We build machine-tending cells for lathes and mills, and fit our own lifting axes and grippers to them.
We need a gantry loading and unloading robot: a powered carriage that runs level on a beam with its own legs, and two low stands below it for raw and finished parts.

1. Volume: 60 a year, to order.
2. Travel: 3,000 mm at 1,000 mm/s, with 3 m/s² at full load.
3. Payload: 40 kg on the carriage, including our lifting axis. Its centre of mass lies up to 300 mm in front of the beam's middle.
4. Lifting axis foot: four M8 screws, 80 mm apart along the travel and 72 mm across. Two 8 mm dowels sit midway, 72 mm apart across. The face looks up, 1.2 to 1.6 m over the floor.
5. Accuracy: the carriage repeats within ±0.2 mm, and the moving load bends the beam by no more than 0.5 mm.
6. Space: at most 3.9 m long, 0.45 m deep and 1.85 m high, anchored to concrete.
7. Our hall crane lifts 250 kg.
8. Stands: tops 650 to 850 mm high and at least 450 mm long, with 300 mm free above. Each carries a 100 kg part nest that clamps round a top rail of up to 120 mm square. The nest's weight may lie 200 mm in front.
9. Cabinet: ours stands apart, with a 750 W, 220 V servo drive, 24 V supply and safety relay. Its leads end in M23 (4-pole), M12 (8-pole) and M16 (12-pole) plugs.
10. Safety: a two-channel stop button on the gantry. A carriage that coasts into either end at full speed and load must stop without damage. Fingers must be kept out of the running drive.
11. Surroundings: a fenced cell indoors, 5 to 40 °C, with oil mist and fine dust.
12. Cables: room for one 8 mm air hose and one 6 mm cable to travel with the carriage. Travelling cables must be changeable without opening the frame.

## Design

**What the brief comes down to**

The carriage with its drive will weigh about 12 kg, so 52 kg moves. At 3 m/s² that takes 52 × 3 = 156 N. I double it to 312 N for friction, rotor inertia and the cable chain. The vertical load is 52 × 9.81 = 510 N. The worst lengthwise loads are a stop at the motor's peak force and a run into an end stop.

**A frame that a 250 kg crane can lift**

1. *Bolted portal.* Beam, columns and braces welded as one would weigh about 280 kg, too much for the crane. I bolt a beam weldment of about 147 kg (tube 123, seats 15, pads and caps the rest) onto two columns. Each head joint has four M12 screws and two 10 mm dowels.

2. *Steel beam, 203.2 × 101.6 × 7.94 mm.* Its second moment is about 7.7 × 10⁶ mm⁴. Over 3,206 mm between columns the sag is 510 × 3,206³ / (48 × 205,000 × 7.7 × 10⁶) = 0.22 mm. An aluminium beam of that section would sag about 0.65 mm and miss the limit. The closed tube also resists twist from the overhung payload.

3. *Columns and knee braces.* The columns are 120.65 mm square tube. Braces of 76.2 mm tube meet them 834 mm over the floor, against 1,243 mm at the beam's underside. Sway goes with the cube of free height, so the braces cut it to about a third. Their end plates are slotted to take up welding distortion.

**One rib that lines up rail and rack**

4. *Rack and pinion.* A ball screw of 25 mm diameter and lead would need 2,400 rpm. At about 3.3 m between bearings it whips below 500 rpm. A module 2 helical rack has no such limit and can be laid in lengths.

5. *Two size 20 rails, 156 mm apart, on top of the beam.* With 40 kg hung 300 mm forward, the front rail carries 392 × 378 / 156 = 950 N and the rear one is pulled up with 558 N. The blocks hold both ways and are rated at 17.8 kN.

6. *Milled pads.* Welded tube is not flat enough for rails. Pads are welded on, then milled together. A rib 3.5 mm high stands on the front pad: the rail is clamped against one flank and the rack's back against the other. They stay parallel, so backlash stays even along the stroke.

7. *Rack held by friction.* Each length has at least eight M6 screws. At about 9.5 kN each and an oily friction of 0.05 they hold 3.8 kN, against 2.1 kN of peak thrust. Without pins, each length can be gauged to the last.

**Drive**

8. *Motor and reducer.* The cabinet's drive suits a 750 W motor of 2.39 N m rated, 7.16 N m peak and 3,000 rpm. With a 10:1 planetary gearbox and 200 mm of travel per pinion turn, speed is 3,000 / 60 / 10 × 200 = 1,000 mm/s.
   - Thrust per N m is 10 × 0.95 / 0.0318 m = 298 N, so 713 N rated and 2,137 N peak, against 312 N needed.
   - Peak output torque is 68 N m; the gearbox is rated at 100 N m.

9. *Upright motor.* Lying down, it would reach over the cable chain behind the beam. Upright, it stays over the beam, and the pinion meshes sideways. The gearbox mount slides in slots, and a push screw sets the mesh.

10. *Carriage plate, 300 × 204 × 15 mm, aluminium 6061.* It carries the lifting axis's hole pattern beside the drive. A felt pinion oils the rack, and two guards close the ends of the gear space.

**What happens past the end of travel**

11. *Switches first.* Limits trip 5 mm beyond the stroke, and the buffers are met 44 mm later. Moving energy is about 36 J: 26 J for 52 kg, and an estimated 10 J in the rotor. At peak force the stop takes 36 / 2,137 = 17 mm, plus 5 mm of delay.

12. *Buffers second.* Each is polyurethane, 30 mm across and 18 mm long. I estimate 39 J in half its length. A steel striker on each end of the carriage plate meets the whole face, since the plate is only 15 mm thick.

**Cables**

13. *Chain behind the beam.* Its bend radius is 75 mm, over nine times the 8 mm motor cable. The middle lane, 16 mm wide, is left for the tool's hose and cable. From outlets in the beam's rear wall to the connector box, the fixed cables run inside the beam and far column. The two travelling cables have a plug at each end, outside the frame.

14. *Connector box on the far column.* It takes the cabinet's three plugs, a terminal strip, an earth bar and the stop button. The box is welded, with a gasketed lid.

**Stands**

15. *Separate trestles.* They are anchored by themselves, so a nest being loaded does not knock the rails. Tops are 101.6 mm square tube, 768 mm high. A central 1,000 N over legs 420 mm apart gives about 2 MPa. Over one leg and 200 mm in front, it bends that leg by 1,000 × 200 / 54,000 = about 4 MPa, against a yield of 235 MPa; the section is chosen for the nest clamps and to match the legs.

**Making, at 60 a year**

- Frame: sawn tube and thermally cut S235 plate, welded in jigs. This volume would not repay dies or patterns.
- Beam: straightened and stress relieved after welding. Both seats are faced in one setting, then all pads and the rib are milled in a second. It is then drilled, tapped, masked and painted.
- Carriage plate, gearbox mount, adjuster and stop blocks: milled from 6061.
- Tray, guards, target, brackets and box: cut and folded sheet.
- End washer and oiler axle: turned.
- Bought: rails, rack and pinions, gearbox, motor, chain, buffers, switches, connectors and stop button.

**Assembly and service**

1. Stand the columns loose, each propped until it is screwed to the beam: alone, its 54 kg would tip at a push of 54 × 9.81 × 0.135 / 1.228 = 58 N at the top. Lower the beam onto the dowels and screw it from below. Add the braces and earth straps. On loose feet 270 mm deep, these 280 kg would tip at a push of 280 × 9.81 × 0.135 / 1.345 = 276 N at the beam's top, so the beam must stay slung from the crane until the columns are shimmed level and anchored. The crane may only steady the portal, which is too heavy for it to lift.
2. Screw the front rail against the rib and set the rear one parallel by a trial run with blocks and plate. Press in the hole caps, then fit the rack.
3. Slide on the blocks with their grease nipples fitted, then screw on the carriage plate.
4. Lower gearbox and pinion beside the rack, slide them into mesh and set the backlash. Fit the motor and tighten its clamp through the side hole.
5. Fit stops, switches, outlets, tray, chain and cables. Wire and close the box.
6. Bolt up the trestles, shim them level and anchor them.

Nipples slant upward for the grease gun, and an oil can reaches the felt through the plate.

**Check against the brief**

1. Volume: met; it takes welding jigs, but no dies or patterns.
2. Travel 3,000 mm and 1,000 mm/s: met, with no speed in reserve at the motor's rated speed. Acceleration: met, 312 N against 713 N.
3. Payload and overhang: met for steady load, 950 N on the front rail against blocks rated at 17.8 kN; a peak-force stop with the load 300 mm forward is to be tested.
4. Foot pattern: met; its face is 1,394 mm high.
5. Bending: met, 0.22 mm plus about 0.02 mm from twist, against 0.5 mm. Repeatability: to be tested; I expect about 0.15 mm of play, 0.05 in the gearbox and 0.1 in the mesh.
6. Space: met, 3,525 × about 386 × 1,653 mm.
7. Crane: met, 147 kg for the heaviest piece.
8. Stands: met, 768 mm high, 521 mm long and stressed to about 4 MPa by the overhung nest; a nest can clamp round the rail over the 318 mm between the legs. Free height is 476 mm under the beam, but 336 mm where the far stand's end lies below a brace.
9. Cabinet: met; the inlets are M23 with 4 pins, M12 with 8 and M16 with 12, and the motor suits 750 W and 220 V.
10. Stop button: met, with two normally closed contacts, each on its own pair of pins. Guards: met; 5 mm is left over the beam, and the widest gap, about 9 mm beside one rear block, is over 120 mm from the steel pinion, where ISO 13857 asks for 80 mm. Coasting stop: to be tested. The buffer's margin is small, and a run-in under power would bottom it; the limit switches must prevent that. Before release, the maker's force curve must show clearly more than 36 J, or a longer buffer goes in: of the 44 mm past the limits, a quick stop needs only 22.
11. Surroundings: to be tested. Block wipers and rail caps keep dust out, but rails and rack have no cover; if dust packs into the teeth, one must be added. For 5 to 40 °C, the ratings of the bought parts have yet to be checked.
12. Cables: met, 8 + 6 = 14 mm in the 16 mm lane, though the plugs are wider than the chain's lanes, so a new travelling cable gets its second plug once it is drawn through. The chain's long upper run carries itself, which needs a running test.

design.py (build123d, millimetres) builds the pieces and their assembly, and ends with product, the parts list, where each made piece names the folder of its shop programs. Its other words: bodies: what moves as one, the first standing still; joins: how the copies of a body hold; joints: a tree, each at 0 in the pose drawn; loops: pins that close a linkage; couples: gears, screws, belts and cables; cables: drawn only; order: each copy with the way it comes from, and how far; show: about six seconds of the product at work; stands: false if it is held, hung or bolted down; mounted: what a wall, door or bench holds; limp: a chain's hinge; carries: the load of its use; yearly: how many are made in a year; spec: the ratings, loads, sizes and flows of such a product; drives: what moves each axis; tools: tool points with their payload; unit: two parts of one bought reducer or screw. Part 1 of 4:

FILE: design.py
"""Gantry loading and unloading robot: a rack-driven carriage on a braced steel portal, and two trestles."""
import math
from itertools import accumulate

from build123d import *


# ---------------------------------------------------------------- threads and holes
PITCH = {2.5: 0.45, 3: 0.5, 4: 0.7, 5: 0.8, 6: 1, 8: 1.25, 10: 1.5, 12: 1.75}
TAP_DRILL = {2.5: 2.05, 3: 2.5, 4: 3.3, 5: 4.2, 6: 5, 8: 6.8, 10: 8.5, 12: 10.2}
CORE_DEEPER = 3  # a blind thread's drill goes so much further
CLEAR = {3: 3.4, 4: 4.5, 5: 5.5, 6: 6.6, 8: 9, 10: 11, 12: 13.5}
SINK = 2.24  # head of an ISO 10642 screw over its thread
EDGE_BREAK = 0.5
CORNER_R = 2  # handled corners of cut plates

# ---------------------------------------------------------------- columns
COLUMN_X = 1603
COLUMN_W, COLUMN_R, COLUMN_L = 120.65, 12, 1199
COLUMN_WALL = 7.94  # one diameter of thread for M8
COLUMN_ROWS, COLUMN_HOLE_Y = (714, 778, 866, 930), 40  # M8 holes in two opposite walls, over the floor
COLUMN_CABLE_Z, CABLE_WAY_D = 822, 40
BASE_W, BASE_T, BASE_HOLES, BASE_HOLE_D = 270, 15.88, 210, 18  # for M16 floor anchors
GUSSET_T, GUSSET_SNIPE = 12.7, 6
BASE_GUSSET = (74, 205, 52, 36)  # foot, height, upright outer edge, tip
HEAD_GUSSET = (89, 152, 25, 20)
CAP_L, CAP_T, SEAT_T = 300, 12.7, 15.88  # as faced
CAP_SCREWS = [(x, y) for x in (-115, 115) for y in (-72, 72)]  # M12, sunk from below
CAP_DOWELS, DOWEL_D, DOWEL_L, DOWEL_LEAD = [(-115, -36), (115, 36)], 10, 24, 1
CAP_WAY_D = 50  # cable way through cap and seat
DOWEL_GRIP, DOWEL_PLAY = 0.03, 0.2  # the hole of an ISO 2338 dowel is reamed so much under to grip, drilled so much over to slip
CAP_Z = BASE_T + COLUMN_L
SEAT_Z = CAP_Z + CAP_T
STRAP_X, STRAP_SPAN, STRAP_W, STRAP_T, STRAP_EYE, STRAP_BOW, STRAP_THREAD = 85, 50, 12, 2, 7, 9, 11  # an earth strap bridges each head joint at the rear
STRAP_Z = CAP_Z + CAP_T / 2

# ---------------------------------------------------------------- beam
BEAM_L, BEAM_W, BEAM_H, BEAM_R, BEAM_CAP_T = 3500, 203.2, 101.6, 12, 4.76
BEAM_WALL = 7.94
BEAM_Z = SEAT_Z + SEAT_T
BEAM_TOP = BEAM_Z + BEAM_H
HAND_HOLE, COVER = (130, 60, 15), (170, 80, 6)  # in the far cap, where the cables turn down into the column: width, height, corner
COVER_SCREWS, COVER_WAYS = [(x, y) for x in (-75, 75) for y in (-22, 22)], [(-25, 0), (25, 0)]  # M5, and two spare ways
# A pad comes in two lengths; all four are milled on the beam in one setting of the portal mill
PAD_T, RAIL_PAD_W, RACK_PAD_W, PAD_GAP = 3.5, 22.225, 60.325, 2  # as milled; the wide one carries the front rail and the rack
DATUM_H = 3.5  # the shoulder that a size 20 rail and block ask for
RAIL_Z = BEAM_TOP + PAD_T

# ---------------------------------------------------------------- braces
BRACE_W, BRACE_R, BRACE_L, BRACE_ANGLE = 76.2, 8, 800, 30
BRACE_WALL = 4.76
BRACE_PLATE_T, BRACE_FOOT, BRACE_HEAD = 9.53, (200, 104), (220, 130)
BRACE_FOOT_ROWS = COLUMN_ROWS[1::2]
BRACE_FOOT_SCREWS = [(s * (BRACE_FOOT_ROWS[1] - BRACE_FOOT_ROWS[0]) / 2, y) for s in (-1, 1) for y in (-COLUMN_HOLE_Y, COLUMN_HOLE_Y)]
BRACE_HEAD_SCREWS = [(x, y) for x in (-88, 88) for y in (-52, 52)]
BRACE_SLOT_L = 13  # the slots take up what welding draws
VENT_D = 20  # lets the air out of a tube that is welded shut
BRACE_FOOT_X = COLUMN_X - COLUMN_W / 2 - BRACE_PLATE_T
BRACE_HEAD_X = BRACE_FOOT_X - BRACE_L * math.cos(math.radians(BRACE_ANGLE))
BRACE_FOOT_Z = BEAM_Z - BRACE_PLATE_T - BRACE_L * math.sin(math.radians(BRACE_ANGLE))

# ---------------------------------------------------------------- trestles
TRESTLES = [(-728, -80), (647, -66)]
TRESTLE_W, TRESTLE_R, LEG_L, LEG_SPAN = 101.6, 9, 625, 420
TRESTLE_WALL, BAR_VENT_D = 4.76, 6
FOOT_W, FOOT_T, FOOT_R, FOOT_HOLES, FOOT_HOLE_D = 200, 15.88, 8, 156, 14  # for M12 floor anchors
FLANGE_L, FLANGE_T = 170, 12.7
FLANGE_SCREWS = [(x, y) for x in (-28, 28) for y in (-70, 70)]  # M8, sunk
BAR_L, BAR_CAP_T, BAR_CAP_BLEND = 515, 3.04, 2.5
FLANGE_Z = FOOT_T + LEG_L
BAR_Z = FLANGE_Z + 2 * FLANGE_T

# ---------------------------------------------------------------- profile rails, ISO 12090-1 size 20
RAIL_L, RAIL_Y, RAIL_W, RAIL_H, RAIL_WAIST = 3440, 78, 20, 17.5, 14.6
RAIL_PITCH, RAIL_HOLE_COUNT, RAIL_HOLE_D, RAIL_BORE_D, RAIL_BORE_DEEP = 60, 58, 6, 9.5, 8.5
RAIL_HOLES = [(k - (RAIL_HOLE_COUNT - 1) / 2) * RAIL_PITCH for k in range(RAIL_HOLE_COUNT)]
PAD_L, PAD_X = (RAIL_L - PAD_GAP) / 2, (RAIL_L + PAD_GAP) / 4
BLOCK_H, BLOCK_GAP, BLOCK_W, BLOCK_L, BLOCK_STEEL, BLOCK_DEEP = 30, 4.6, 44, 77.5, 50.5, 6
BLOCK_HOLES = [(x, y) for x in (-18, 18) for y in (-16, 16)]  # M5, the pattern of a size 20 narrow block
BLOCKS = [(x, y) for x in (-110, 110) for y in (-RAIL_Y, RAIL_Y)]
NIPPLE_Z, NIPPLE_DEEP = 23.5, 7.5
RAIL_CAP_T, RAIL_CAP_GRIP = 2.4, 0.04  # flush in each bore, so that the wipers seal

# ---------------------------------------------------------------- carriage
CARRIAGE_X, HALF_TRAVEL = -430, 1500
PLATE_L, PLATE_W, PLATE_T, PLATE_R = 300, 204, 15, 3
PLATE_Z = RAIL_Z + BLOCK_H
PLATE_TOP = PLATE_Z + PLATE_T
PLATE_BORE_D, PLATE_BORE_DEEP = 10, 8  # sunk screw heads
PLATE_RIB_Y, PLATE_RIB_W = BLOCK_W / 2 - RAIL_Y, 8  # under the plate; the front blocks are clamped against it
DRIVE_X = -87  # the motor's axis on the carriage
PINION_WAY_D = 80
TOOL_X = 90
TOOL_SCREWS = [(TOOL_X + x, y) for x in (-40, 40) for y in (-36, 36)]  # M8 for a lifting axis or a gripper
TOOL_DOWELS, TOOL_DOWEL_D = [(TOOL_X, -36), (TOOL_X, 36)], 8
MOUNT_L, MOUNT_W, MOUNT_T, MOUNT_R = 124, 100, 24, 3
MOUNT_SLOTS, MOUNT_PLAY = [(x, y) for x in (-53, 53) for y in (-28, 28)], 4  # M6; the slots set the mesh
MOUNT_BORE_D, MOUNT_BORE_DEEP = 11, 6.5  # the gearbox's screws come from below, where a straight driver reaches them
MOUNT_FACE_HOLES, MOUNT_FACE_DEEP = (-19, 19), 7  # two spare M5 in the front face
ADJUSTER_L, ADJUSTER_W, ADJUSTER_H, ADJUSTER_Y, ADJUSTER_SCREWS, PUSH_Z, PUSH_L = 46, 14, 18, 79, (-15, 15), 10, 45
FLAG_X, FLAG_W, FLAG_H, FLAG_T, FLAG_SCREWS, FLAG_DEEP = -30, 24, 40, 3.42, (-6, 6), 9  # in front; it works none of the axis's own switches
GUARD_XS, GUARD_Y, GUARD_W, GUARD_H, GUARD_T, GUARD_FLANGE = (-147, 62), 12, 76, 28.5, 2.66, 24  # under the plate, they keep fingers from the pinions
GUARD_SCREWS = [(16, -28), (16, 28)]  # M4
DRIVE_Z = PLATE_TOP + MOUNT_T

# ---------------------------------------------------------------- rack and pinion, module 2, helical
MODULE, PINION_TEETH, PINION_LEAD, BACKLASH = 2, 30, 200, 0.1  # lead: travel at each turn
RACK_PITCH = PINION_LEAD / PINION_TEETH
HELIX = math.degrees(math.acos(math.pi * MODULE / RACK_PITCH))
PINION_R = PINION_LEAD / (2 * math.pi)
RACK_W, RACK_L, RACK_COUNT, RACK_TAIL_L = 24, 1000, 2, 1250  # the tail is bought cut to length; each length has eight screws or more, whose friction holds it
RACK_HOLE_PITCH, RACK_HOLE_Y, RACK_HOLE_D, RACK_BORE_D, RACK_BORE_DEEP = 125, 8, 7, 11, 7  # the pattern of a 24 x 24 rack
RACK_PIN_X, RACK_PIN_D = 32, 5.7  # pilot holes as sold; no pins, so that each length can be gauged to the last along the rib
RACK_Y = -PINION_R - RACK_W + MODULE  # its back
RACK_GAP_IN_MESH = 173  # counted from the rack's far end
RACK_START = CARRIAGE_X + DRIVE_X - RACK_GAP_IN_MESH * RACK_PITCH
RACKS = [(RACK_START + k * RACK_L, RACK_L if k < RACK_COUNT else RACK_TAIL_L) for k in range(RACK_COUNT + 1)]
RACK_HOLES = [x + (k + 0.5) * RACK_HOLE_PITCH for x, length in RACKS for k in range(length // RACK_HOLE_PITCH)]
RACK_PAD_Y = (RACK_PAD_W - RAIL_PAD_W) / 2 - RAIL_Y
PAD_HOLES = [(x, -RAIL_Y, 5) for x in RAIL_HOLES] + [(x, RACK_Y + RACK_HOLE_Y, 6) for x in RACK_HOLES]  # in front: x, y, screw
DATUM_RIB = (RAIL_W / 2 - RAIL_Y - RACK_PAD_Y, RACK_Y - RACK_PAD_Y)  # the front rail is clamped against one flank, the rack's back against the other
PINION_Z, PINION_FACE, PINION_HUB_D, PINION_RECESS_D = RAIL_Z + 1, 25, 40, 32
END_WASHER_D, END_WASHER_T = 30, 4
OILER_TEETH, OILER_FACE, OILER_X = 18, 25, DRIVE_X + 15 * RACK_PITCH  # felt pinion
OILER_Y = -PINION_R + OILER_TEETH * RACK_PITCH / (2 * math.pi)
OIL_HOLE, OIL_HOLE_D = (OILER_X + 12, OILER_Y), 4.2  # an oil can soaks the felt through the plate
AXLE_D, AXLE_L, AXLE_FLANGE_D, AXLE_FLANGE_T, AXLE_PLAY, AXLE_THREAD = 12, 28, 22, 2.5, 0.1, 12

# ---------------------------------------------------------------- planetary gearbox, 90 frame; heights from its mounting face
GEARBOX_W, GEARBOX_D, GEARBOX_H, GEARBOX_CORNER_D = 90, 86, 109, 117
GEARBOX_FLANGE_T, GEARBOX_PCD, GEARBOX_PILOT_D, GEARBOX_PILOT_H = 10, 100, 80, 10
RING_Z, RING_H, ADAPTER_CONE, ADAPTER_THREAD = 30, 30, (76, 87), 14
SHAFT_D, SHAFT_END, SHAFT_SHOULDER, SHAFT_THREAD = 22, -56, -16, 19
KEY_W, KEY_L, KEY_SHAFT_DEEP, KEY_HUB_DEEP = 6, 28, 3.5, 2.8  # DIN 6885 A
STAGE_MODULE, SUN_TEETH, PLANET_TEETH, RING_TEETH, STAGE_SHIFT, PLANET_COUNT = 0.6, 12, 48, 108, 0.3, 3
STAGE_Z, STAGE_H, PLANET_PIN_D, PLANET_BORE_D, SPIGOT_D, SPIGOT_H = 35, 20, 10, 14, 72, 3
PLANET_ORBIT = STAGE_MODULE * (SUN_TEETH + PLANET_TEETH) / 2
GEAR_RATIO = 1 + RING_TEETH / SUN_TEETH
OUTPUT_BEARING, CARRIER_BEARING, INPUT_BEARING = (30, 55, 13, 2), (45, 58, 7, 62), (30, 47, 9, 73)  # 6006, 6809, 6906: bore, outside, width, height
OUTPUT_SEAL, INPUT_SEAL = (30, 45, 7, -10), (30, 47, 6, 82)
SEAL_LIP, SEAL_RIM = 1.5, 0.3  # grip on the diameter
CLAMP_D, CLAMP_Z, CLAMP_H, CLAMP_Y, CLAMP_SEAT, CLAMP_SLIT, ACCESS_D = 46, 97, 14, -16, 5, 1.5, 9

# ---------------------------------------------------------------- servo motor, 80 frame; heights from its flange
MOTOR_Z = DRIVE_Z + GEARBOX_H
MOTOR_W, MOTOR_CORNER_D, MOTOR_PCD, MOTOR_PILOT_D, MOTOR_PILOT_H, MOTOR_NOTCH_D = 80, 104, 90, 70, 3, 13
MOTOR_FLANGE_T, MOTOR_BELL_H, MOTOR_BODY_TOP, MOTOR_TOP = 8, 22, 99, 126
MOTOR_SHAFT_D, MOTOR_SHAFT_L = 19, 35
ENCODER_D, ENCODER_PCD, ENCODER_EAR_H = 76, 65, 6
STATOR_D, STATOR_BORE, STATOR_Z, STATOR_H, SLOTS, TOOTH_W, POLES, ROTOR_D, MAGNET_T = 72, 41, 32, 42, 12, 6, 10, 34, 3
FRONT_BEARING, REAR_BEARING = (20, 47, 14, 4), (15, 35, 11, 84)  # 6204, 6202
MOTOR_SOCKETS = [(MOTOR_W / 2, 78), (ENCODER_D / 2, 112)]  # power and encoder: face and height
SPIGOTS = [(14, 12, 8), (18, 7, 6)]  # across, high, standing out: one is higher, the other wider, so neither takes the other's plug
PLUGS = [(26, 21, 17), (24, 17, 14)]
PLUG_GRIP = 0.06
MOTOR_RATED, MOTOR_PEAK, MOTOR_RPM, EFFICIENCY = 2.39, 7.16, 3000, 0.95

# ---------------------------------------------------------------- end stops
STOP_X, STOP_T, STOP_W, STOP_H = 1735, 25.4, 60, 56
STOP_SCREWS, STOP_BORE_D, STOP_BORE_DEEP = [(2.5, -19), (2.5, 19)], 17, 11  # M10, set toward the buffer; a dowel between them takes the shear
STOP_DOWEL_DEEP = 18
BUFFER_D, BUFFER_L, BUFFER_FLOOR = 30, 18, 4  # met on its whole face, it takes the 36 J of an unbraked full load in half its length
BUFFER_Z = PLATE_Z + PLATE_T / 2
STRIKER_W, STRIKER_H, STRIKER_T, STRIKER_SCREWS = 56, 32, 4.76, (-20, 20)  # on each end of the carriage plate

# ---------------------------------------------------------------- drag chain, its tray and its tow bracket
LINK_PITCH, LINK_H, LINK_W, LINK_INSIDE, LINK_BEND, LINK_COUNT = 45, 35, 68, 52, 35, 43  # a radius of 75, over nine times the motor cable
LINK_PIN_D, LINK_BAR, LINK_PLAY, LINK_PEG_D, LINK_PEG_R = 10, (21, 4.5), 0.2, 4, 11
LANE_Y, DIVIDER = 18, (8, 2)  # three lanes: motor, the tool's supply, encoder
END_L, END_DROP, END_FLOOR_T, END_SCREW_X, END_SCREW_Y = 45, 17.6, 4, 34, 19
CHAIN_Y, CHAIN_START = 165, (5, 1268)  # the fixed end's pin
TOW_PIN = (-95, 1466)  # the moving end's pin: along the carriage, over the floor
FREE_HINGE = 39  # in the arch; it finds its own angle as the chain rolls
CHAIN_DIP = 1  # degrees by which the arch comes down to the moving end
TRAY_X, TRAY_L, TRAY_T, TRAY_W, TRAY_LIP, TRAY_BACK, TRAY_SCREW_RISE = 785, 1730, 2.66, 103, 20, 40, 28
TRAY_SCREWS = [k * 200 for k in range(-4, 5)]
TRAY_Z = CHAIN_START[1] - END_DROP
TOW_T, TOW_BEND_R, TOW_NECK_X, TOW_FLARE = 6.35, 8, -80, 28
TOW_FOOT_X, TOW_KNEE_X, TOW_TIP_X, TOW_ANGLE, TOW_Y, TOW_W, TOW_ARM_X, TOW_REACH = 6, -40, -176, 60, 60, 42, -102, 200
TOW_SCREWS = [(-8, 70), (-8, 92)]
TOW_CHAIN_SCREWS = [(TOW_PIN[0] - END_SCREW_X, CHAIN_Y + y) for y in (-END_SCREW_Y, END_SCREW_Y)]
TOW_H = TOW_PIN[1] - END_DROP - PLATE_TOP
CLIP_BACK, CLIP_W, CLIP_T, CLIP_TAB, CLIP_REACH = 70, 10, 1.2, 2.6, 8  # back: from an end's pin; reach: from the cable's skin to the screw
CLIP_X, TRAY_CLIP_X = TOW_PIN[0] - CLIP_BACK, CHAIN_START[0] - CLIP_BACK
MOTOR_CABLE_D, ENCODER_CABLE_D, SWITCH_CABLE_D, WIRE_D, POWER_WIRE_D = 8, 6, 4, 1.5, 2.5
CLIPS = [(CHAIN_Y - LANE_Y, MOTOR_CABLE_D, -1), (CHAIN_Y + LANE_Y, ENCODER_CABLE_D, 1)]
CLIP_SCREWS = [y + side * (d / 2 + CLIP_REACH) for y, d, side in CLIPS]
CLIP_TAPS = [*CLIP_SCREWS, CHAIN_Y]  # M4; the last takes a tie mount for the middle lane

# ---------------------------------------------------------------- switches and outlets behind the beam
SWITCH_L, SWITCH_W, SWITCH_T, SWITCH_EYE, SWITCH_HOLE_Y, SWITCH_FLOOR = 30, 18, 10, 14, 5, 6.5
SWITCH_Z, SWITCH_OUT, SWITCH_GAP = 1335, 15, 2.5  # its seat, its middle from the beam, and the air over it: half its reach
TARGET_L, TARGET_T, TARGET_OUT, TARGET_SCREWS = 132, 3.42, 24, (-40, 40)  # long enough to keep a limit tripped into the buffer, and home up to the limit
TARGET_DROP = BUFFER_Z - SWITCH_Z - SWITCH_T - SWITCH_GAP
HOME, LIMIT = -1400, HALF_TRAVEL + 5  # the carriage's places at which they trip; the buffers are met 44 further on, twice a quick stop from full speed
SWITCHES = [(at + side * (TARGET_L / 2 - SWITCH_EYE), -side) for at, side in ((-LIMIT, -1), (HOME, -1), (LIMIT, 1))]  # the bracket, and the lead's way
BRACKET_W, BRACKET_T, BRACKET_Z, BRACKET_FOOT, BRACKET_OUT = 44, 3.42, 1314, 11, 25
BRACKET_SLOTS, BRACKET_SLOT_L = (-11, 11), 10.5  # upright: they set the gap
LEAD_Z, LEAD_CLIPS = 1322, range(-50, 1451, 375)  # the near limit's lead is clipped to the beam, clear of the chain
LEAD_SCREW_Z = LEAD_Z - SWITCH_CABLE_D / 2 - CLIP_REACH
MOTOR_OUTLET, ENCODER_OUTLET, SWITCH_OUTLET = (25, 1.5, 29, 17), (16, 1.5, 19, 12), (10, 0.75, 13, 8)  # thread in the wall, its pitch, flats, and the plug's thread: M17, M12 A, M8 A
MOTOR_ELBOW, ENCODER_ELBOW, SWITCH_ELBOW = (23, 21, 34, 36), (20, 19, 28, 29), (10, 12.5, 23, 24)  # their plugs: ring, body, height of the bend, arm
OUTLET_T, OUTLET_TAIL, OUTLET_DEEP, OUTLET_KEY = 4, 12, 5, 1.2
ELBOW_COLLAR, ELBOW_RING_L, ELBOW_PLAY = 2.5, 10, 0.5
OUTLET_Z, OUTLET_PAST = 1275, 62  # past: from a far switch to its outlet
DRIVE_OUTLETS = [(-170, OUTLET_Z), (-270, OUTLET_Z)]  # motor and encoder, at the chain's fixed end
SWITCH_OUTLETS = [*[(x + OUTLET_PAST, OUTLET_Z) for x, _ in SWITCHES[:2]], (-130, LEAD_Z)]
SPARE_WAY, SPARE_WAYS = (20, 1.5), [(-350, OUTLET_Z), (-400, OUTLET_Z)]  # blanked, for the air and the cable of a tool
BUNDLE = [(-5.5, 0, MOTOR_CABLE_D), (3, 6, ENCODER_CABLE_D), *[(y, z, SWITCH_CABLE_D) for y, z in ((8.5, 0), (5.5, -6), (-0.5, -8))]]  # where each cable enters the box

# ---------------------------------------------------------------- connector box on the far column's outer face, welded tight and gasketed
BOX_W, BOX_H, BOX_D, BOX_T, BOX_Y = 120, 240, 60, 1.9, 32
BOX_X = -COLUMN_X - COLUMN_W / 2
BOX_SCREWS = [(COLUMN_HOLE_Y - BOX_Y, z - COLUMN_CABLE_Z) for z in COLUMN_ROWS[1:3]]
RIM_W, RIM_T, WINDOW_R = 18, 3.42, 5
LID_SCREWS = [(s * (BOX_W - RIM_W) / 2, k * (BOX_H - RIM_W) / 2) for s in (-1, 1) for k in (-1, 0, 1)]
LID_POST_D, LID_POST_H, GASKET_T = 7.1, 6, 4  # the lid seats on clinched posts, which leave the foam squeezed by a third
GROMMET_HOLE, GROMMET_WALL, GROMMET_RIM, GROMMET_LIP = 30, 3, 3.5, 2.2
SOCKET_X, SOCKET_YS, PANEL_PLAY = -30, (-36, 1, 35), 0.2
SOCKET_FLANGE, SOCKET_TAIL, SOCKET_THREAD_L, SOCKET_L, SOCKET_NUT_T = 3, 15, 8, 18, 4
POWER_SOCKET, M12_SOCKET, CONTROL_SOCKET = (25, 29, 23, 2.5), (16, 19, 12, 0.8), (20, 24, 16, 1)  # thread in the floor, its nut's flats, the plug's thread, pin: M23, M12 A, M16
POWER_PINS, M12_PINS, CONTROL_PINS = [(5.5, 4)], [(2.75, 7), (0, 1)], [(4.25, 9), (1.5, 3)]  # rings of pins: radius and count
BUTTON_Z, BUTTON_HOLE = 65, 22.3
STRIP_Y, STRIP_SCREWS, STRIP_MIDDLE, STRIP_SEAT = 16, (-16, 16), 3.4, 6.4  # heights of its tubes and of its screws' seats
STANDOFF_D, STANDOFF_H = 4.2, 6
STUD_D, LOCK_WASHER_T, LID_EARTH = 5, 0.6, (20, -58)
EARTH_BAR_L, EARTH_BAR_W, EARTH_BAR_T, EARTH_BAR_Z, EARTH_BAR_STUDS = 80, 14, 3.04, -76, (-33, 33)
EARTH_BAR_SCREWS = [(k - 1.5) * 13 for k in range(4)]  # M5, one for each conductor: supply, motor, column, lid
FRAME_EARTH = (-BOX_Y, -36)  # an M5 screw through the box's back, into bare thread in the column

# ---------------------------------------------------------------- catalogue parts in the box
TERMINAL_STRIP_POLES = 6  # poles
TERMINAL_STRIP_PITCH = 8  # pitch
TERMINAL_STRIP_L = 47  # length
TERMINAL_STRIP_W = 16.5  # width, along the wires
TERMINAL_STRIP_H = 13  # height
TERMINAL_STRIP_HOLE = 2.7  # fixing hole between poles
TERMINAL_STRIP_TUBE = 4.4  # brass tube diameter
TERMINAL_STRIP_BORE = 2.8  # wire hole
TERMINAL_STRIP_SCREW = 2.5  # clamp screw thread
TERMINAL_STRIP_HEAD = 4.0  # clamp screw's head, slotted, held in its shaft
TERMINAL_STRIP_SY = 4.2  # screws from the middle, along the wires
RING_TERMINAL_HOLE = 5.3  # hole in the ring
RING_TERMINAL_B = 8  # ring's outer diameter
RING_TERMINAL_T = 0.75  # ring thickness
RING_TERMINAL_F = 7  # from the stud's axis to the sleeve
RING_TERMINAL_H = 10  # sleeve length
RING_TERMINAL_BARREL = 3.3  # barrel's outer diameter; its bore is BARREL - 2 T
RING_TERMINAL_BARRELL = 4.8  # barrel length
RING_TERMINAL_SLEEVE = 4.3  # sleeve diameter before crimping
EMERGENCY_STOP_D = 22  # threaded body in the hole
EMERGENCY_STOP_COLLAR = 29.5  # collar diameter
EMERGENCY_STOP_COLLAR_H = 11  # collar height
EMERGENCY_STOP_HEAD = 40  # mushroom head diameter
EMERGENCY_STOP_HEAD_H = 19  # head height
EMERGENCY_STOP_RISE = 39  # head's top above the panel, without a key
EMERGENCY_STOP_TRAVEL = 5  # travel to the latch
EMERGENCY_STOP_KEY_D = 0  # lock barrel in the head, 0 for twist release
EMERGENCY_STOP_PANEL = 2  # panel thickness that it is drawn for
EMERGENCY_STOP_MAX_PANEL = 5  # thickest panel
EMERGENCY_STOP_NUT = 29  # fixing ring diameter
EMERGENCY_STOP_NUT_H = 6  # fixing ring height
EMERGENCY_STOP_DEEP = 47  # depth behind the panel's front, without solder tabs
EMERGENCY_STOP_BLOCK_W = 10  # width of one contact block
EMERGENCY_STOP_BLOCK_L = 38  # length of the contact blocks
EMERGENCY_STOP_BLOCKS = 2  # contact blocks side by side
EMERGENCY_STOP_SCREW = 5.5  # head of a terminal screw, turned from behind (0: solder tabs)
EMERGENCY_STOP_TERM_W = 0  # solder tab's width (0: screw terminals)
EMERGENCY_STOP_TERM_T = 0  # solder tab's thickness
EMERGENCY_STOP_TERM_L = 0  # solder tab's length

ON_FLOOR = (Align.CENTER, Align.CENTER, Align.MIN)
HANGING = (Align.CENTER, Align.CENTER, Align.MAX)


# ================================================================ shared sketches and features
def tube_section(w, h, wall, r):
    with BuildSketch() as section:
        RectangleRounded(w, h, r)
        RectangleRounded(w - 2 * wall, h - 2 * wall, r - wall, mode=Mode.SUBTRACT)
    return section.sketch


def corners(pcd):
    """Four holes on the diagonals of a square flange."""
    return [(x * pcd / 8**0.5, y * pcd / 8**0.5) for x in (-1, 1) for y in (-1, 1)]


def blind_thread(size, depth):
    Hole(size / 2, depth)
    Hole(TAP_DRILL[size] / 2, depth + CORE_DEEPER)


def half_section(*steps):
    """Half of a turned piece in the XZ plane, from (diameter, height) corners."""
    with BuildSketch(Plane.XZ) as half:
        Polygon(*[(d / 2, z) for d, z in steps], align=None)
    return half.sketch


def fold(line, t, r):
    """The edge of a folded sheet in the XZ plane, from the corners of its middle line; r is the inside radius."""
    points = [Vector(*p) for p in line]
    ways = [(b - a).normalized() for a, b in zip(points, points[1:])]
    lefts = [Vector(-w.Y, w.X) for w in ways]
    mitres = [(a + b) / (1 + a.dot(b)) for a, b in zip([lefts[0], *lefts], [*lefts, lefts[-1]])]
    with BuildSketch(Plane.XZ) as edge:
        Polygon(*[p - m * t / 2 for p, m in zip(points, mitres)], *[p + m * t / 2 for p, m in zip(points, mitres)][::-1], align=None)
        for point, mitre, before, after in zip(points[1:], mitres[1:], ways, ways[1:]):
            inward = mitre * math.copysign(t / 2, before.cross(after).Z)
            fillet(edge.vertices().sort_by_distance(point + inward)[0], r)
            fillet(edge.vertices().sort_by_distance(point - inward)[0], r + t)
    return edge.sketch


def sheet_angle(line, t, width):
    """A sheet folded once, with its four corners rounded."""
    with BuildPart() as sheet:
        extrude(fold(line, t, t), amount=width / 2, both=True)
        fillet([sheet.edges().sort_by_distance((x, y, z))[0] for x, z in (line[0], line[-1]) for y in (-width / 2, width / 2)], CORNER_R)
    return sheet.part


def gear_outline(module, teeth, turn=0, helix=0, shift=0, thin=0, tip=1, root=1.25):
    """Involute teeth of 20 degrees; the middle of one tooth lies at the angle turn."""
    lean = math.cos(math.radians(helix))
    pressure = math.atan(math.tan(math.radians(20)) / lean)
    r = module * teeth / 2 / lean
    base, outer, inner = r * math.cos(pressure), r + module * (tip + shift), r - module * (root - shift)
    foot = max(base, inner)

    def flank(radius, k, side):
        roll = math.acos(min(base / radius, 1))
        half = (math.pi / 2 + 2 * shift * math.tan(math.radians(20))) / teeth - thin / (2 * r) + math.tan(pressure) - pressure - math.tan(roll) + roll
        angle = math.radians(turn) + 2 * math.pi * k / teeth + side * half
        return radius * math.cos(angle), radius * math.sin(angle)

    edges = []
    for k in range(teeth):
        for side in (-1, 1):
            edges.append(Edge.make_three_point_arc(*[flank(at, k, side) for at in (foot, (foot + outer) / 2, outer)]))
            if inner < foot:
                edges.append(Edge.make_line(flank(inner, k, side), flank(foot, k, side)))
        edges += [Edge.make_line(flank(outer, k, -1), flank(outer, k, 1)), Edge.make_line(flank(inner, k, 1), flank(inner, k + 1, -1))]
    face = Face(Wire(edges))
    return face if face.normal_at().Z > 0 else -face


def helical_teeth(teeth, face, bottom):
    """Right-handed teeth that stand in the rack's gaps, on the -y side, when their underside is at that height."""
    twist = math.tan(math.radians(HELIX)) * 360 / (teeth * RACK_PITCH)
    outline = gear_outline(MODULE, teeth, -90 - twist * (RAIL_Z + RACK_W / 2 - bottom), HELIX, thin=BACKLASH)
    return Solid.extrude_linear_with_rotation(outline, (0, 0, 0), (0, 0, face), twist * face)


# ================================================================ columns
def make_column():
    with BuildPart() as column:
        extrude(tube_section(COLUMN_W, COLUMN_W, COLUMN_WALL, COLUMN_R), amount=COLUMN_L)
        with BuildSketch(Plane.YZ):
            with Locations(*[(y, z - BASE_T) for y in (-COLUMN_HOLE_Y, COLUMN_HOLE_Y) for z in COLUMN_ROWS]):
                Circle(8 / 2)
        extrude(amount=COLUMN_W, both=True, mode=Mode.SUBTRACT)
        with BuildSketch(Plane.YZ):  # the box covers these on the far column, the brace's foot on the near one
            with Locations((0, COLUMN_CABLE_Z - BASE_T)):
                Circle(CABLE_WAY_D / 2)
            with Locations((BOX_Y + FRAME_EARTH[0], COLUMN_CABLE_Z + FRAME_EARTH[1] - BASE_T)):
                Circle(5 / 2)
        extrude(amount=-COLUMN_W, mode=Mode.SUBTRACT)
    return column.part


def make_base_plate():
    with BuildPart() as plate:
        with BuildSketch():
            RectangleRounded(BASE_W, BASE_W, CORNER_R)
            with GridLocations(BASE_HOLES, BASE_HOLES, 2, 2):
                Circle(BASE_HOLE_D / 2, mode=Mode.SUBTRACT)
        extrude(amount=BASE_T)
    return plate.part


def gusset(foot, height, upright, tip):
    with BuildPart() as plate:
        with BuildSketch():  # the sniped corner clears the tube's own weld
            Polygon((GUSSET_SNIPE, 0), (foot, 0), (foot, upright), (tip, height), (0, height), (0, GUSSET_SNIPE), align=None)
        extrude(amount=GUSSET_T)
    return plate.part


def make_base_gusset():
    return gusset(*BASE_GUSSET)


def make_head_gusset():
    return gusset(*HEAD_GUSSET)


def make_cap_plate():
    with BuildPart() as plate:
        with BuildSketch():
            RectangleRounded(CAP_L, BEAM_W, CORNER_R)
            Circle(CAP_WAY_D / 2, mode=Mode.SUBTRACT)
        extrude(amount=CAP_T)
        with Locations(*CAP_DOWELS):
            Hole((DOWEL_D - DOWEL_GRIP) / 2)
        with Locations(*[Location(at, (180, 0, 0)) for at in CAP_SCREWS]):
            CounterSinkHole(CLEAR[12] / 2, 12 * SINK / 2, counter_sink_angle=90)
        with Locations(Location((STRAP_X, BEAM_W / 2, CAP_T / 2), (-90, 0, 0))):
            blind_thread(5, STRAP_THREAD)
    return plate.part


# ================================================================ beam
STOP_HOLES = [(side * (STOP_X - x), y) for side in (-1, 1) for x, y in STOP_SCREWS]
STRAP_XS = [side * COLUMN_X + STRAP_X for side in (-1, 1)]
REAR_HOLES = (  # tapped holes in the beam's rear wall: x, height over the floor, thread, and its pitch if fine
    [(TRAY_X + x, TRAY_Z + TRAY_SCREW_RISE, 5, None) for x in TRAY_SCREWS]
    + [(x + dx, BRACKET_Z, 5, None) for x, _ in SWITCHES for dx in BRACKET_SLOTS]
    + [(x, STRAP_Z + STRAP_SPAN, 5, None) for x in STRAP_XS]
    + [(x, LEAD_SCREW_Z, 4, None) for x in LEAD_CLIPS]
    + [(*at, *outlet[:2]) for at, outlet in zip(DRIVE_OUTLETS, (MOTOR_OUTLET, ENCODER_OUTLET))]
    + [(*at, *SWITCH_OUTLET[:2]) for at in SWITCH_OUTLETS]
    + [(*at, *SPARE_WAY) for at in SPARE_WAYS]
)
TOP_HOLES = [*PAD_HOLES, *[(x, RAIL_Y, 5) for x in RAIL_HOLES], *[(x, y, 10) for x, y in STOP_HOLES]]  # tapped holes in its top: x, y, thread
UNDER_HOLES = [(side * BRACE_HEAD_X + x, y) for side in (-1, 1) for x, y in BRACE_HEAD_SCREWS]  # M8
RUN_OUTS = [(side * COLUMN_X + x, y) for side in (-1, 1) for x, y in CAP_SCREWS + CAP_DOWELS]  # behind the seats' holes, for drill and tap


def make_beam():
    with BuildPart() as beam:
        extrude(Plane.YZ * Pos(0, BEAM_H / 2) * tube_section(BEAM_W, BEAM_H, BEAM_WALL, BEAM_R), amount=BEAM_L / 2, both=True)
        with BuildSketch(Plane.XY.offset(BEAM_H)):
            for size in (5, 6, 10):
                with Locations(*[(x, y) for x, y, d in TOP_HOLES if d == size]):
                    Circle(size / 2)
            with Locations((-STOP_X, 0), (STOP_X, 0)):
                Circle((DOWEL_D - DOWEL_GRIP) / 2)
        extrude(amount=-BEAM_H / 2, mode=Mode.SUBTRACT)
        with BuildSketch():
            for d, places in ((8, UNDER_HOLES), (CLEAR[12], RUN_OUTS), (CABLE_WAY_D, [(-COLUMN_X, 0)])):
                with Locations(*places):
                    Circle(d / 2)
        extrude(amount=BEAM_H / 2, mode=Mode.SUBTRACT)
        with BuildSketch(Plane.XZ):
            for size in (4, 5, 10, 16, 20, 25):
                with Locations(*[(x, z - BEAM_Z) for x, z, d, _ in REAR_HOLES if d == size]):
                    Circle(size / 2)
        extrude(amount=-BEAM_W, mode=Mode.SUBTRACT)
    return beam.part


def make_beam_cap():
    with BuildPart() as cap:
        with BuildSketch():
            RectangleRounded(BEAM_W, BEAM_H, BEAM_R / 2)
        extrude(amount=BEAM_CAP_T)
    return cap.part


def make_open_beam_cap():
    with BuildPart() as cap:
        with BuildSketch():
            RectangleRounded(BEAM_W, BEAM_H, BEAM_R / 2)
            RectangleRounded(*HAND_HOLE, mode=Mode.SUBTRACT)
        extrude(amount=BEAM_CAP_T)
        with Locations(*COVER_SCREWS):
            Hole(5 / 2)
    return cap.part


def make_beam_cover():
    with BuildPart() as cover:
        with BuildSketch():
            RectangleRounded(*COVER)
        extrude(amount=BEAM_CAP_T)
        with Locations(*COVER_SCREWS):
            Hole(CLEAR[5] / 2)
        with Locations(*COVER_WAYS):
            Hole(SPARE_WAY[0] / 2)
    return cover.part


def make_earth_strap():
    """Braid between two pressed ferrules, bowed over the joint."""
    eye, knee = STRAP_SPAN / 2, STRAP_SPAN / 2 - STRAP_EYE - STRAP_T
    half = [(eye + STRAP_EYE, STRAP_T / 2), (knee, STRAP_T / 2), (knee - STRAP_BOW, STRAP_T / 2 + STRAP_BOW)]
    with BuildPart() as strap:
        extrude(fold([*[(-x, z) for x, z in half], *half[::-1]], STRAP_T, STRAP_T), amount=STRAP_W / 2, both=True)
        with Locations((-eye, 0), (eye, 0)):
            Hole(CLEAR[5] / 2)
    return strap.part


def make_seat_plate():
    with BuildPart() as plate:
        with BuildSketch():
            RectangleRounded(CAP_L, BEAM_W, CORNER_R)
            Circle(CAP_WAY_D / 2, mode=Mode.SUBTRACT)
        extrude(amount=SEAT_T)
        with Locations(*[Location(at, (180, 0, 0)) for at in CAP_DOWELS]):
            CounterSinkHole((DOWEL_D + DOWEL_PLAY) / 2, (DOWEL_D + DOWEL_PLAY) / 2 + DOWEL_LEAD, counter_sink_angle=90)
        with Locations(*CAP_SCREWS):
            Hole(12 / 2)
    return plate.part


def rail_pad_holes():
    return [(x - PAD_X, 0, 5) for x in RAIL_HOLES if x > 0]


def rack_pad_holes(side):
    return [(x - side * PAD_X, y - RACK_PAD_Y, size) for x, y, size in PAD_HOLES if side * x > 0]


def pad_section(width, holes):
    with BuildSketch() as section:
        Rectangle(PAD_L, width)
        for size in {size for _, _, size in holes}:
            with Locations(*[(x, y) for x, y, d in holes if d == size]):
                Circle(CLEAR[size] / 2, mode=Mode.SUBTRACT)
    return section.sketch


def make_rail_pad():
    with BuildPart() as pad:
        extrude(pad_section(RAIL_PAD_W, rail_pad_holes()), amount=PAD_T)
    return pad.part


def rack_pad(side):
    """Its rib is the datum of the axis; the rear rail is set parallel by running the carriage along it."""
    with BuildPart() as pad:
        extrude(pad_section(RACK_PAD_W, rack_pad_holes(side)), amount=PAD_T)
        with Locations((0, sum(DATUM_RIB) / 2, PAD_T)):
            Box(PAD_L, DATUM_RIB[1] - DATUM_RIB[0], DATUM_H, align=ON_FLOOR)
    return pad.part


def make_rack_pad():
    return rack_pad(-1)


def make_near_rack_pad():
    return rack_pad(1)


# ================================================================ braces
def make_brace():
    low, high = (BRACE_W * math.tan(math.radians(a)) for a in (BRACE_ANGLE, 90 - BRACE_ANGLE))
    with BuildPart() as brace:
        extrude(Plane.YZ.offset(-high) * tube_section(BRACE_W, BRACE_W, BRACE_WALL, BRACE_R), amount=BRACE_L + 2 * high)
        with BuildSketch():  # the two mitres
            Polygon((-low, -BRACE_W), (BRACE_L + high, -BRACE_W), (BRACE_L - high, BRACE_W), (low, BRACE_W), align=None)
        extrude(amount=BRACE_W, both=True, mode=Mode.INTERSECT)
    return brace.part


def brace_plate(size, holes, vent):
    with BuildPart() as plate:
        with BuildSketch():
            RectangleRounded(*size, CORNER_R)
            with Locations(*holes):
                SlotOverall(BRACE_SLOT_L, CLEAR[8], mode=Mode.SUBTRACT)
            with Locations(vent):
                Circle(VENT_D / 2, mode=Mode.SUBTRACT)
        extrude(amount=BRACE_PLATE_T)
    return plate.part


def make_brace_foot():
    return brace_plate(BRACE_FOOT, BRACE_FOOT_SCREWS, (BRACE_FOOT_Z - sum(BRACE_FOOT_ROWS) / 2, 0))


def make_brace_head():
    return brace_plate(BRACE_HEAD, BRACE_HEAD_SCREWS, (0, 0))


# ================================================================ trestles
def make_trestle_leg():
    with BuildPart() as leg:
        extrude(tube_section(TRESTLE_W, TRESTLE_W, TRESTLE_WALL, TRESTLE_R), amount=LEG_L)
    return leg.part


def make_trestle_foot():
    with BuildPart() as foot:
        with BuildSketch():
            RectangleRounded(FOOT_W, FOOT_W, FOOT_R)
            with GridLocations(FOOT_HOLES, FOOT_HOLES, 2, 2):
                Circle(FOOT_HOLE_D / 2, mode=Mode.SUBTRACT)
            Circle(VENT_D / 2, mode=Mode.SUBTRACT)
        extrude(amount=FOOT_T)
    return foot.part


def make_leg_flange():
    with BuildPart() as flange:
        with BuildSketch():
            RectangleRounded(TRESTLE_W, FLANGE_L, CORNER_R)
        extrude(amount=FLANGE_T)
        with Locations(*FLANGE_SCREWS):
            Hole(8 / 2)
    return flange.part


def make_bar_flange():
    with BuildPart() as flange:
        with BuildSketch():
            RectangleRounded(TRESTLE_W, FLANGE_L, CORNER_R)
        extrude(amount=FLANGE_T)
        with Locations(*[(x, y, FLANGE_T) for x, y in FLANGE_SCREWS]):
            CounterSinkHole(CLEAR[8] / 2, 8 * SINK / 2, counter_sink_angle=90)
    return flange.part


def make_trestle_bar():
    with BuildPart() as bar:
        extrude(Plane.YZ * tube_section(TRESTLE_W, TRESTLE_W, TRESTLE_WALL, TRESTLE_R), amount=BAR_L / 2, both=True)
        Cylinder(BAR_VENT_D / 2, TRESTLE_W, align=HANGING, mode=Mode.SUBTRACT)
    return bar.part


def make_bar_cap():
    with BuildPart() as cap:
        with BuildSketch():
            RectangleRounded(TRESTLE_W, TRESTLE_W, TRESTLE_R)
        extrude(amount=BAR_CAP_T)
        fillet(cap.edges().group_by(Axis.Z)[-1], BAR_CAP_BLEND)
    return cap.part


# ================================================================ rails and rack
def rail_section(play):
    w, n, h = RAIL_W / 2 + play, RAIL_WAIST / 2 + play, RAIL_H
    with BuildSketch(Plane.YZ) as section:
        Polygon((0, -play), (w, -play), (w, h * 0.45), (n, h * 0.58), (n, h * 0.68), (w, h * 0.8), (w, h * 0.95 + play), (w - h * 0.05, h + play), (0, h + play), align=None)
        mirror(about=Plane.YZ)
    return section.sketch


def make_rail():
    with BuildPart() as rail:
        extrude(rail_section(0), amount=RAIL_L / 2, both=True)
        with Locations(*[(x, 0, RAIL_H) for x in RAIL_HOLES]):
            CounterBoreHole(RAIL_HOLE_D / 2, RAIL_BORE_D / 2, RAIL_BORE_DEEP, depth=RAIL_H)
    return rail.part


def make_rail_caps():
    """The set for one rail."""
    with BuildPart() as caps:
        with Locations(*[(x, 0, RAIL_H) for x in RAIL_HOLES]):
            Cylinder((RAIL_BORE_D + RAIL_CAP_GRIP) / 2, RAIL_CAP_T, align=HANGING)
        chamfer(caps.edges().group_by(Axis.Z)[0], EDGE_BREAK)
    return caps.part


def make_rail_block():
    height = BLOCK_H - BLOCK_GAP
    with BuildPart() as block:
        with Locations((0, 0, BLOCK_GAP)):
            Box(BLOCK_STEEL, BLOCK_W, height, align=ON_FLOOR)
            chamfer(block.edges().filter_by(Axis.X).group_by(Axis.Z)[-1], 0.6)
            Box(BLOCK_L, BLOCK_W - 1.3, height - 1.2, align=ON_FLOOR)  # end caps
            with GridLocations(BLOCK_L - 5, 1, 2, 1):  # the line between cap and wiper
                Box(0.5, BLOCK_W, height, align=ON_FLOOR, mode=Mode.SUBTRACT)
                Box(0.5, BLOCK_W - 2.6, height - 2, align=ON_FLOOR)
        extrude(rail_section(0.15), amount=BLOCK_L, both=True, mode=Mode.SUBTRACT)
        with Locations(*[(x, y, BLOCK_H) for x, y in BLOCK_HOLES]):
            Hole(5 / 2, BLOCK_DEEP)
        with Locations(Location((BLOCK_L / 2, 0, NIPPLE_Z), (0, 90, 0))):
            Hole(6 / 2, NIPPLE_DEEP)
    return block.part


def make_grease_nipple():
    head = Plane(origin=(0, 0, 4.5), x_dir=(1, 0, -1), z_dir=(1, 0, 1))
    with BuildPart() as nipple:
        revolve(half_section((0, -5.5), (4.8, -5.5), (6, -4.9), (6, 0), (0, 0)))
        with BuildSketch():
            RegularPolygon(9 / 2, 6, major_radius=False, rotation=30)
        extrude(amount=8)
        revolve(head.location * half_section((0, 0), (6, 0), (6, 5), (4.9, 6.4), (4.9, 7.8), (6.5, 8.8), (6.5, 9.9), (3.2, 12.5), (0, 12.5)), Axis(head.origin, head.z_dir))
        with Locations((0, 0, 4.5)):
            Cylinder(1.25, 10, align=HANGING, mode=Mode.SUBTRACT)
    return nipple.part


def rack(length):
    slant, flank = math.tan(math.radians(HELIX)), math.tan(math.radians(20)) / math.cos(math.radians(HELIX))
    gap = [(side * (RACK_PITCH / 4 + y * flank), RACK_W - MODULE + y) for side, y in ((-1, MODULE), (-1, -1.25 * MODULE), (1, -1.25 * MODULE), (1, MODULE))]
    teeth = [(k * RACK_PITCH + x - slant * RACK_W / 2, y) for k in range(-2, round(length / RACK_PITCH) + 3) for x, y in gap]
    with BuildPart() as bar:
        with BuildSketch():
            Polygon((teeth[-1][0], 0), *teeth[::-1], (teeth[0][0], 0), align=None)
        extrude(amount=RACK_W * math.hypot(slant, 1), dir=(slant, 0, 1))
        split(bisect_by=Plane.YZ)
        split(bisect_by=Plane.YZ.offset(length), keep=Keep.BOTTOM)
        with Locations(*[((k + 0.5) * RACK_HOLE_PITCH, RACK_HOLE_Y, RACK_W) for k in range(length // RACK_HOLE_PITCH)]):
            CounterBoreHole(RACK_HOLE_D / 2, RACK_BORE_D / 2, RACK_BORE_DEEP, depth=RACK_W)
        with Locations((RACK_PIN_X, RACK_HOLE_Y), (length - RACK_PIN_X, RACK_HOLE_Y)):
            Hole(RACK_PIN_D / 2, RACK_W)
    return bar.part


def make_rack():
    return rack(RACK_L)


def make_rack_tail():
    return rack(RACK_TAIL_L)


def make_pinion():
    top, floor = DRIVE_Z + SHAFT_SHOULDER - PINION_Z, DRIVE_Z + SHAFT_END - EDGE_BREAK - PINION_Z
    with BuildPart() as pinion:
        add(helical_teeth(PINION_TEETH, PINION_FACE, PINION_Z))
        revolve(half_section((0, PINION_FACE), (PINION_HUB_D, PINION_FACE), (PINION_HUB_D, top - 1), (PINION_HUB_D - 2, top), (0, top)))
        revolve(half_section((0, 0), (PINION_RECESS_D, 0), (PINION_RECESS_D, floor), (SHAFT_D, floor), (SHAFT_D, top - 1), (SHAFT_D + 2, top), (0, top)), mode=Mode.SUBTRACT)
        Box(SHAFT_D / 2 + KEY_HUB_DEEP, KEY_W, top, align=(Align.MIN, Align.CENTER, Align.MIN), mode=Mode.SUBTRACT)
    return pinion.part


def make_key():
    with BuildPart() as key:
        with BuildSketch():
            SlotOverall(KEY_L, KEY_W)
        extrude(amount=KEY_W)
        chamfer(key.edges().group_by(Axis.Z)[0] + key.edges().group_by(Axis.Z)[-1], 0.3)
    return key.part


def make_end_washer():
    with BuildPart() as washer:
        Cylinder(END_WASHER_D / 2, END_WASHER_T, align=ON_FLOOR)
        chamfer(washer.edges().group_by(Axis.Z)[-1], EDGE_BREAK)
        Hole(CLEAR[8] / 2)
    return washer.part


def make_felt_pinion():
    with BuildPart() as felt:
        add(helical_teeth(OILER_TEETH, OILER_FACE, PLATE_Z - AXLE_L + AXLE_FLANGE_T))
        Hole(AXLE_D / 2)
    return felt.part


def make_oiler_axle():
    d = AXLE_D - AXLE_PLAY
    with BuildPart() as axle:
        revolve(half_section((0, 0), (AXLE_FLANGE_D, 0), (AXLE_FLANGE_D, AXLE_FLANGE_T), (d, AXLE_FLANGE_T), (d, AXLE_L), (0, AXLE_L)))
        chamfer(axle.edges().group_by(Axis.Z)[-1], EDGE_BREAK)
        with Locations((0, 0, AXLE_L)):
            blind_thread(5, AXLE_THREAD)
    return axle.part


# ================================================================ carriage
PLATE_BORES = [(x + dx, y + dy) for x, y in BLOCKS for dx, dy in BLOCK_HOLES]

PLATE_TAPS = {
    4: [(x + dx, GUARD_Y + dy) for x in GUARD_XS for dx, dy in GUARD_SCREWS],
    5: [(DRIVE_X + x, ADJUSTER_Y) for x in ADJUSTER_SCREWS] + TOW_SCREWS,
    6: [(DRIVE_X + x, y) for x, y in MOUNT_SLOTS],
    8: TOOL_SCREWS,
}
EDGE_TAPS = (  # M4: the place on the plate's edge, and the way that edge looks
    [((FLAG_X + x, -PLATE_W / 2), (0, -1, 0)) for x in FLAG_SCREWS]
    + [((x, PLATE_W / 2), (0, 1, 0)) for x in TARGET_SCREWS]
    + [((side * PLATE_L / 2, y), (side, 0, 0)) for side in (-1, 1) for y in STRIKER_SCREWS]
)
GUARD_LINE = [(GUARD_T / 2, -GUARD_H), (GUARD_T / 2, -GUARD_T / 2), (GUARD_FLANGE, -GUARD_T / 2)]
TARGET_LINE = [(TARGET_T / 2 - TARGET_DROP, TARGET_OUT), (TARGET_T / 2 - TARGET_DROP, TARGET_T / 2), (PLATE_T / 2, TARGET_T / 2)]


def make_carriage_plate():
    with BuildPart() as plate:
        with BuildSketch():
            RectangleRounded(PLATE_L, PLATE_W, PLATE_R)
            with Locations((DRIVE_X, 0)):
                Circle(PINION_WAY_D / 2, mode=Mode.SUBTRACT)
        extrude(amount=PLATE_T)
        chamfer(plate.edges().group_by(Axis.Z)[-1], EDGE_BREAK)
        with Locations((0, PLATE_RIB_Y)):
            Box(PLATE_L, PLATE_RIB_W, DATUM_H, align=(Align.CENTER, Align.MIN, Align.MAX))
        with Locations(*[(x, y, PLATE_T) for x, y in [*PLATE_BORES, (OILER_X, OILER_Y)]]):
            CounterBoreHole(CLEAR[5] / 2, PLATE_BORE_D / 2, PLATE_BORE_DEEP)
        for size, holes in PLATE_TAPS.items():
            with Locations(*holes):
                Hole(size / 2)
        with Locations(*TOOL_DOWELS):
            Hole(TOOL_DOWEL_D / 2)
        with Locations(OIL_HOLE):
            Hole(OIL_HOLE_D / 2)
        with Locations(*[Plane((x, y, PLATE_T / 2), z_dir=way) for (x, y), way in EDGE_TAPS]):
            blind_thread(4, FLAG_DEEP)
    return plate.part


def make_gearbox_mount():
    with BuildPart() as mount:
        with BuildSketch():
            RectangleRounded(MOUNT_L, MOUNT_W, MOUNT_R)
            Circle(GEARBOX_PILOT_D / 2, mode=Mode.SUBTRACT)  # H7, for the pilot of a 90 frame gearbox
        extrude(amount=MOUNT_T)
        chamfer(mount.edges().group_by(Axis.Z)[-1], EDGE_BREAK)
        with BuildSketch():
            with Locations(*MOUNT_SLOTS):
                SlotCenterToCenter(MOUNT_PLAY, CLEAR[6], rotation=90)
        extrude(amount=MOUNT_T, mode=Mode.SUBTRACT)
        with Locations(*[Location(at, (180, 0, 0)) for at in corners(GEARBOX_PCD)]):
            CounterBoreHole(CLEAR[6] / 2, MOUNT_BORE_D / 2, MOUNT_BORE_DEEP)
        with Locations(*[Location((x, -MOUNT_W / 2, MOUNT_T / 2), (90, 0, 0)) for x in MOUNT_FACE_HOLES]):
            blind_thread(5, MOUNT_FACE_DEEP)
    return mount.part


def make_adjuster_block():
    with BuildPart() as block:
        Box(ADJUSTER_L, ADJUSTER_W, ADJUSTER_H, align=ON_FLOOR)
        chamfer(block.edges().group_by(Axis.Z)[-1], EDGE_BREAK)
        with Locations(*[(x, 0) for x in ADJUSTER_SCREWS]):
            Hole(CLEAR[5] / 2)
        with Locations(Location((0, 0, PUSH_Z), (90, 0, 0))):
            Hole(6 / 2)
    return block.part


def make_flag():
    with BuildPart() as flag:
        with BuildSketch():
            with Locations((0, (PLATE_T - FLAG_H) / 2)):
                RectangleRounded(FLAG_W, FLAG_H, CORNER_R)
            with Locations(*[(x, 0) for x in FLAG_SCREWS]):
                Circle(CLEAR[4] / 2, mode=Mode.SUBTRACT)
        extrude(amount=FLAG_T)
    return flag.part


def make_target():
    """It hangs from the plate's rear edge; its foot passes over the switches."""
    with BuildPart() as target:
        add(sheet_angle(TARGET_LINE, TARGET_T, TARGET_L))
        with Locations(*[(0, y) for y in TARGET_SCREWS]):
            Hole(CLEAR[4] / 2)
    return target.part


def make_guard():
    with BuildPart() as guard:
        add(sheet_angle(GUARD_LINE, GUARD_T, GUARD_W))
        with Locations(*GUARD_SCREWS):
            Hole(CLEAR[4] / 2)
    return guard.part


def make_stop_block():
    dowel_hole = DOWEL_D + DOWEL_PLAY
    with BuildPart() as block:
        Box(STOP_T, STOP_W, STOP_H, align=ON_FLOOR)
        chamfer(block.edges().group_by(Axis.Z)[-1], EDGE_BREAK)
        with Locations(*[(x, y, STOP_H) for x, y in STOP_SCREWS]):
            CounterBoreHole(CLEAR[10] / 2, STOP_BORE_D / 2, STOP_BORE_DEEP)
        revolve(half_section((0, 0), (dowel_hole, 0), (dowel_hole, STOP_DOWEL_DEEP), (0, STOP_DOWEL_DEEP + 0.3 * dowel_hole)), mode=Mode.SUBTRACT)
        with Locations(Location((0, 0, BUFFER_Z - BEAM_TOP), (0, 90, 0))):
            Hole(6 / 2)
    return block.part


def make_striker():
    with BuildPart() as striker:
        with BuildSketch():
            RectangleRounded(STRIKER_W, STRIKER_H, CORNER_R)
        extrude(amount=STRIKER_T)
        with Locations(*[(x, 0, STRIKER_T) for x in STRIKER_SCREWS]):
            CounterSinkHole(CLEAR[4] / 2, 4 * SINK / 2, counter_sink_angle=90)
    return striker.part


def make_buffer():
    with BuildPart() as buffer:
        Cylinder(BUFFER_D / 2, BUFFER_L, align=ON_FLOOR)
        fillet(buffer.edges().group_by(Axis.Z)[-1], 3)
        with Locations((0, 0, BUFFER_L)):  # the screw bears on a steel sleeve that is cast in
            CounterBoreHole(CLEAR[6] / 2, 11 / 2, BUFFER_L - BUFFER_FLOOR)
    return buffer.part


# ================================================================ gearbox
def seat(bearing):
    """Two corners of a half section: the housing's seat for a bearing or a seal."""
    _, outside, width, z = bearing
    return (outside, z), (outside, z + width)


def ring(bore, outside, width):
    with BuildPart() as piece:
        revolve(half_section((bore, 0), (outside, 0), (outside, width), (bore, width)))
    return piece.part


def inner_ring(bore, outside, width, _):
    return ring(bore, bore + 0.3 * (outside - bore), width)


def outer_ring(bore, outside, width, _):
    """With its balls and shields."""
    land, shield = bore + 0.3 * (outside - bore) + 0.1, bore + 0.75 * (outside - bore)
    with BuildPart() as piece:
        revolve(half_section((land, 0.4), (shield, 0.4), (shield, 0), (outside, 0), (outside, width), (shield, width), (shield, width - 0.4), (land, width - 0.4)))
    return piece.part


def lip_seal(bore, outside, width, _):
    """As moulded: its lip is smaller than the shaft, its rim larger than the bore."""
    lip, rim = bore - SEAL_LIP, outside + SEAL_RIM
    with BuildPart() as seal:
        revolve(half_section((bore + 2, 0), (rim, 0), (rim, width), (outside - 3, width), (outside - 3, 2), (bore + 5, 2), (bore + 4, width - 1), (lip, width - 2)))
    return seal.part


def make_gearbox_output_housing():
    pilot, top = GEARBOX_PILOT_D - 0.03, RING_Z + SPIGOT_H
    with BuildPart() as housing:
        with BuildSketch():
            Rectangle(GEARBOX_W, GEARBOX_W)
            Circle(GEARBOX_CORNER_D / 2, mode=Mode.INTERSECT)
            with Locations(*corners(GEARBOX_PCD)):
                Circle(CLEAR[6] / 2, mode=Mode.SUBTRACT)
        extrude(amount=GEARBOX_FLANGE_T)
        revolve(half_section((0, -GEARBOX_PILOT_H), (pilot - 2, -GEARBOX_PILOT_H), (pilot, 1 - GEARBOX_PILOT_H), (pilot, 0), (GEARBOX_D, 0), (GEARBOX_D, RING_Z), (SPIGOT_D, RING_Z), (SPIGOT_D, top), (0, top)))
        revolve(half_section((0, -GEARBOX_PILOT_H), *seat(OUTPUT_SEAL), (48, -3), (48, 2), *seat(OUTPUT_BEARING), (66, 20), (66, top), (0, top)), mode=Mode.SUBTRACT)
    return housing.part


def make_gearbox_ring_gear():
    with BuildPart() as gear:
        low, high = RING_Z, RING_Z + RING_H
        revolve(half_section((0, low + SPIGOT_H), (SPIGOT_D, low + SPIGOT_H), (SPIGOT_D, low), (GEARBOX_D, low), (GEARBOX_D, high), (SPIGOT_D, high), (SPIGOT_D, high - SPIGOT_H), (0, high - SPIGOT_H)))
        extrude(gear_outline(STAGE_MODULE, RING_TEETH, 180 / RING_TEETH, shift=-STAGE_SHIFT, thin=-0.04, tip=1.25, root=0.9), amount=GEARBOX_H, mode=Mode.SUBTRACT)
    return gear.part
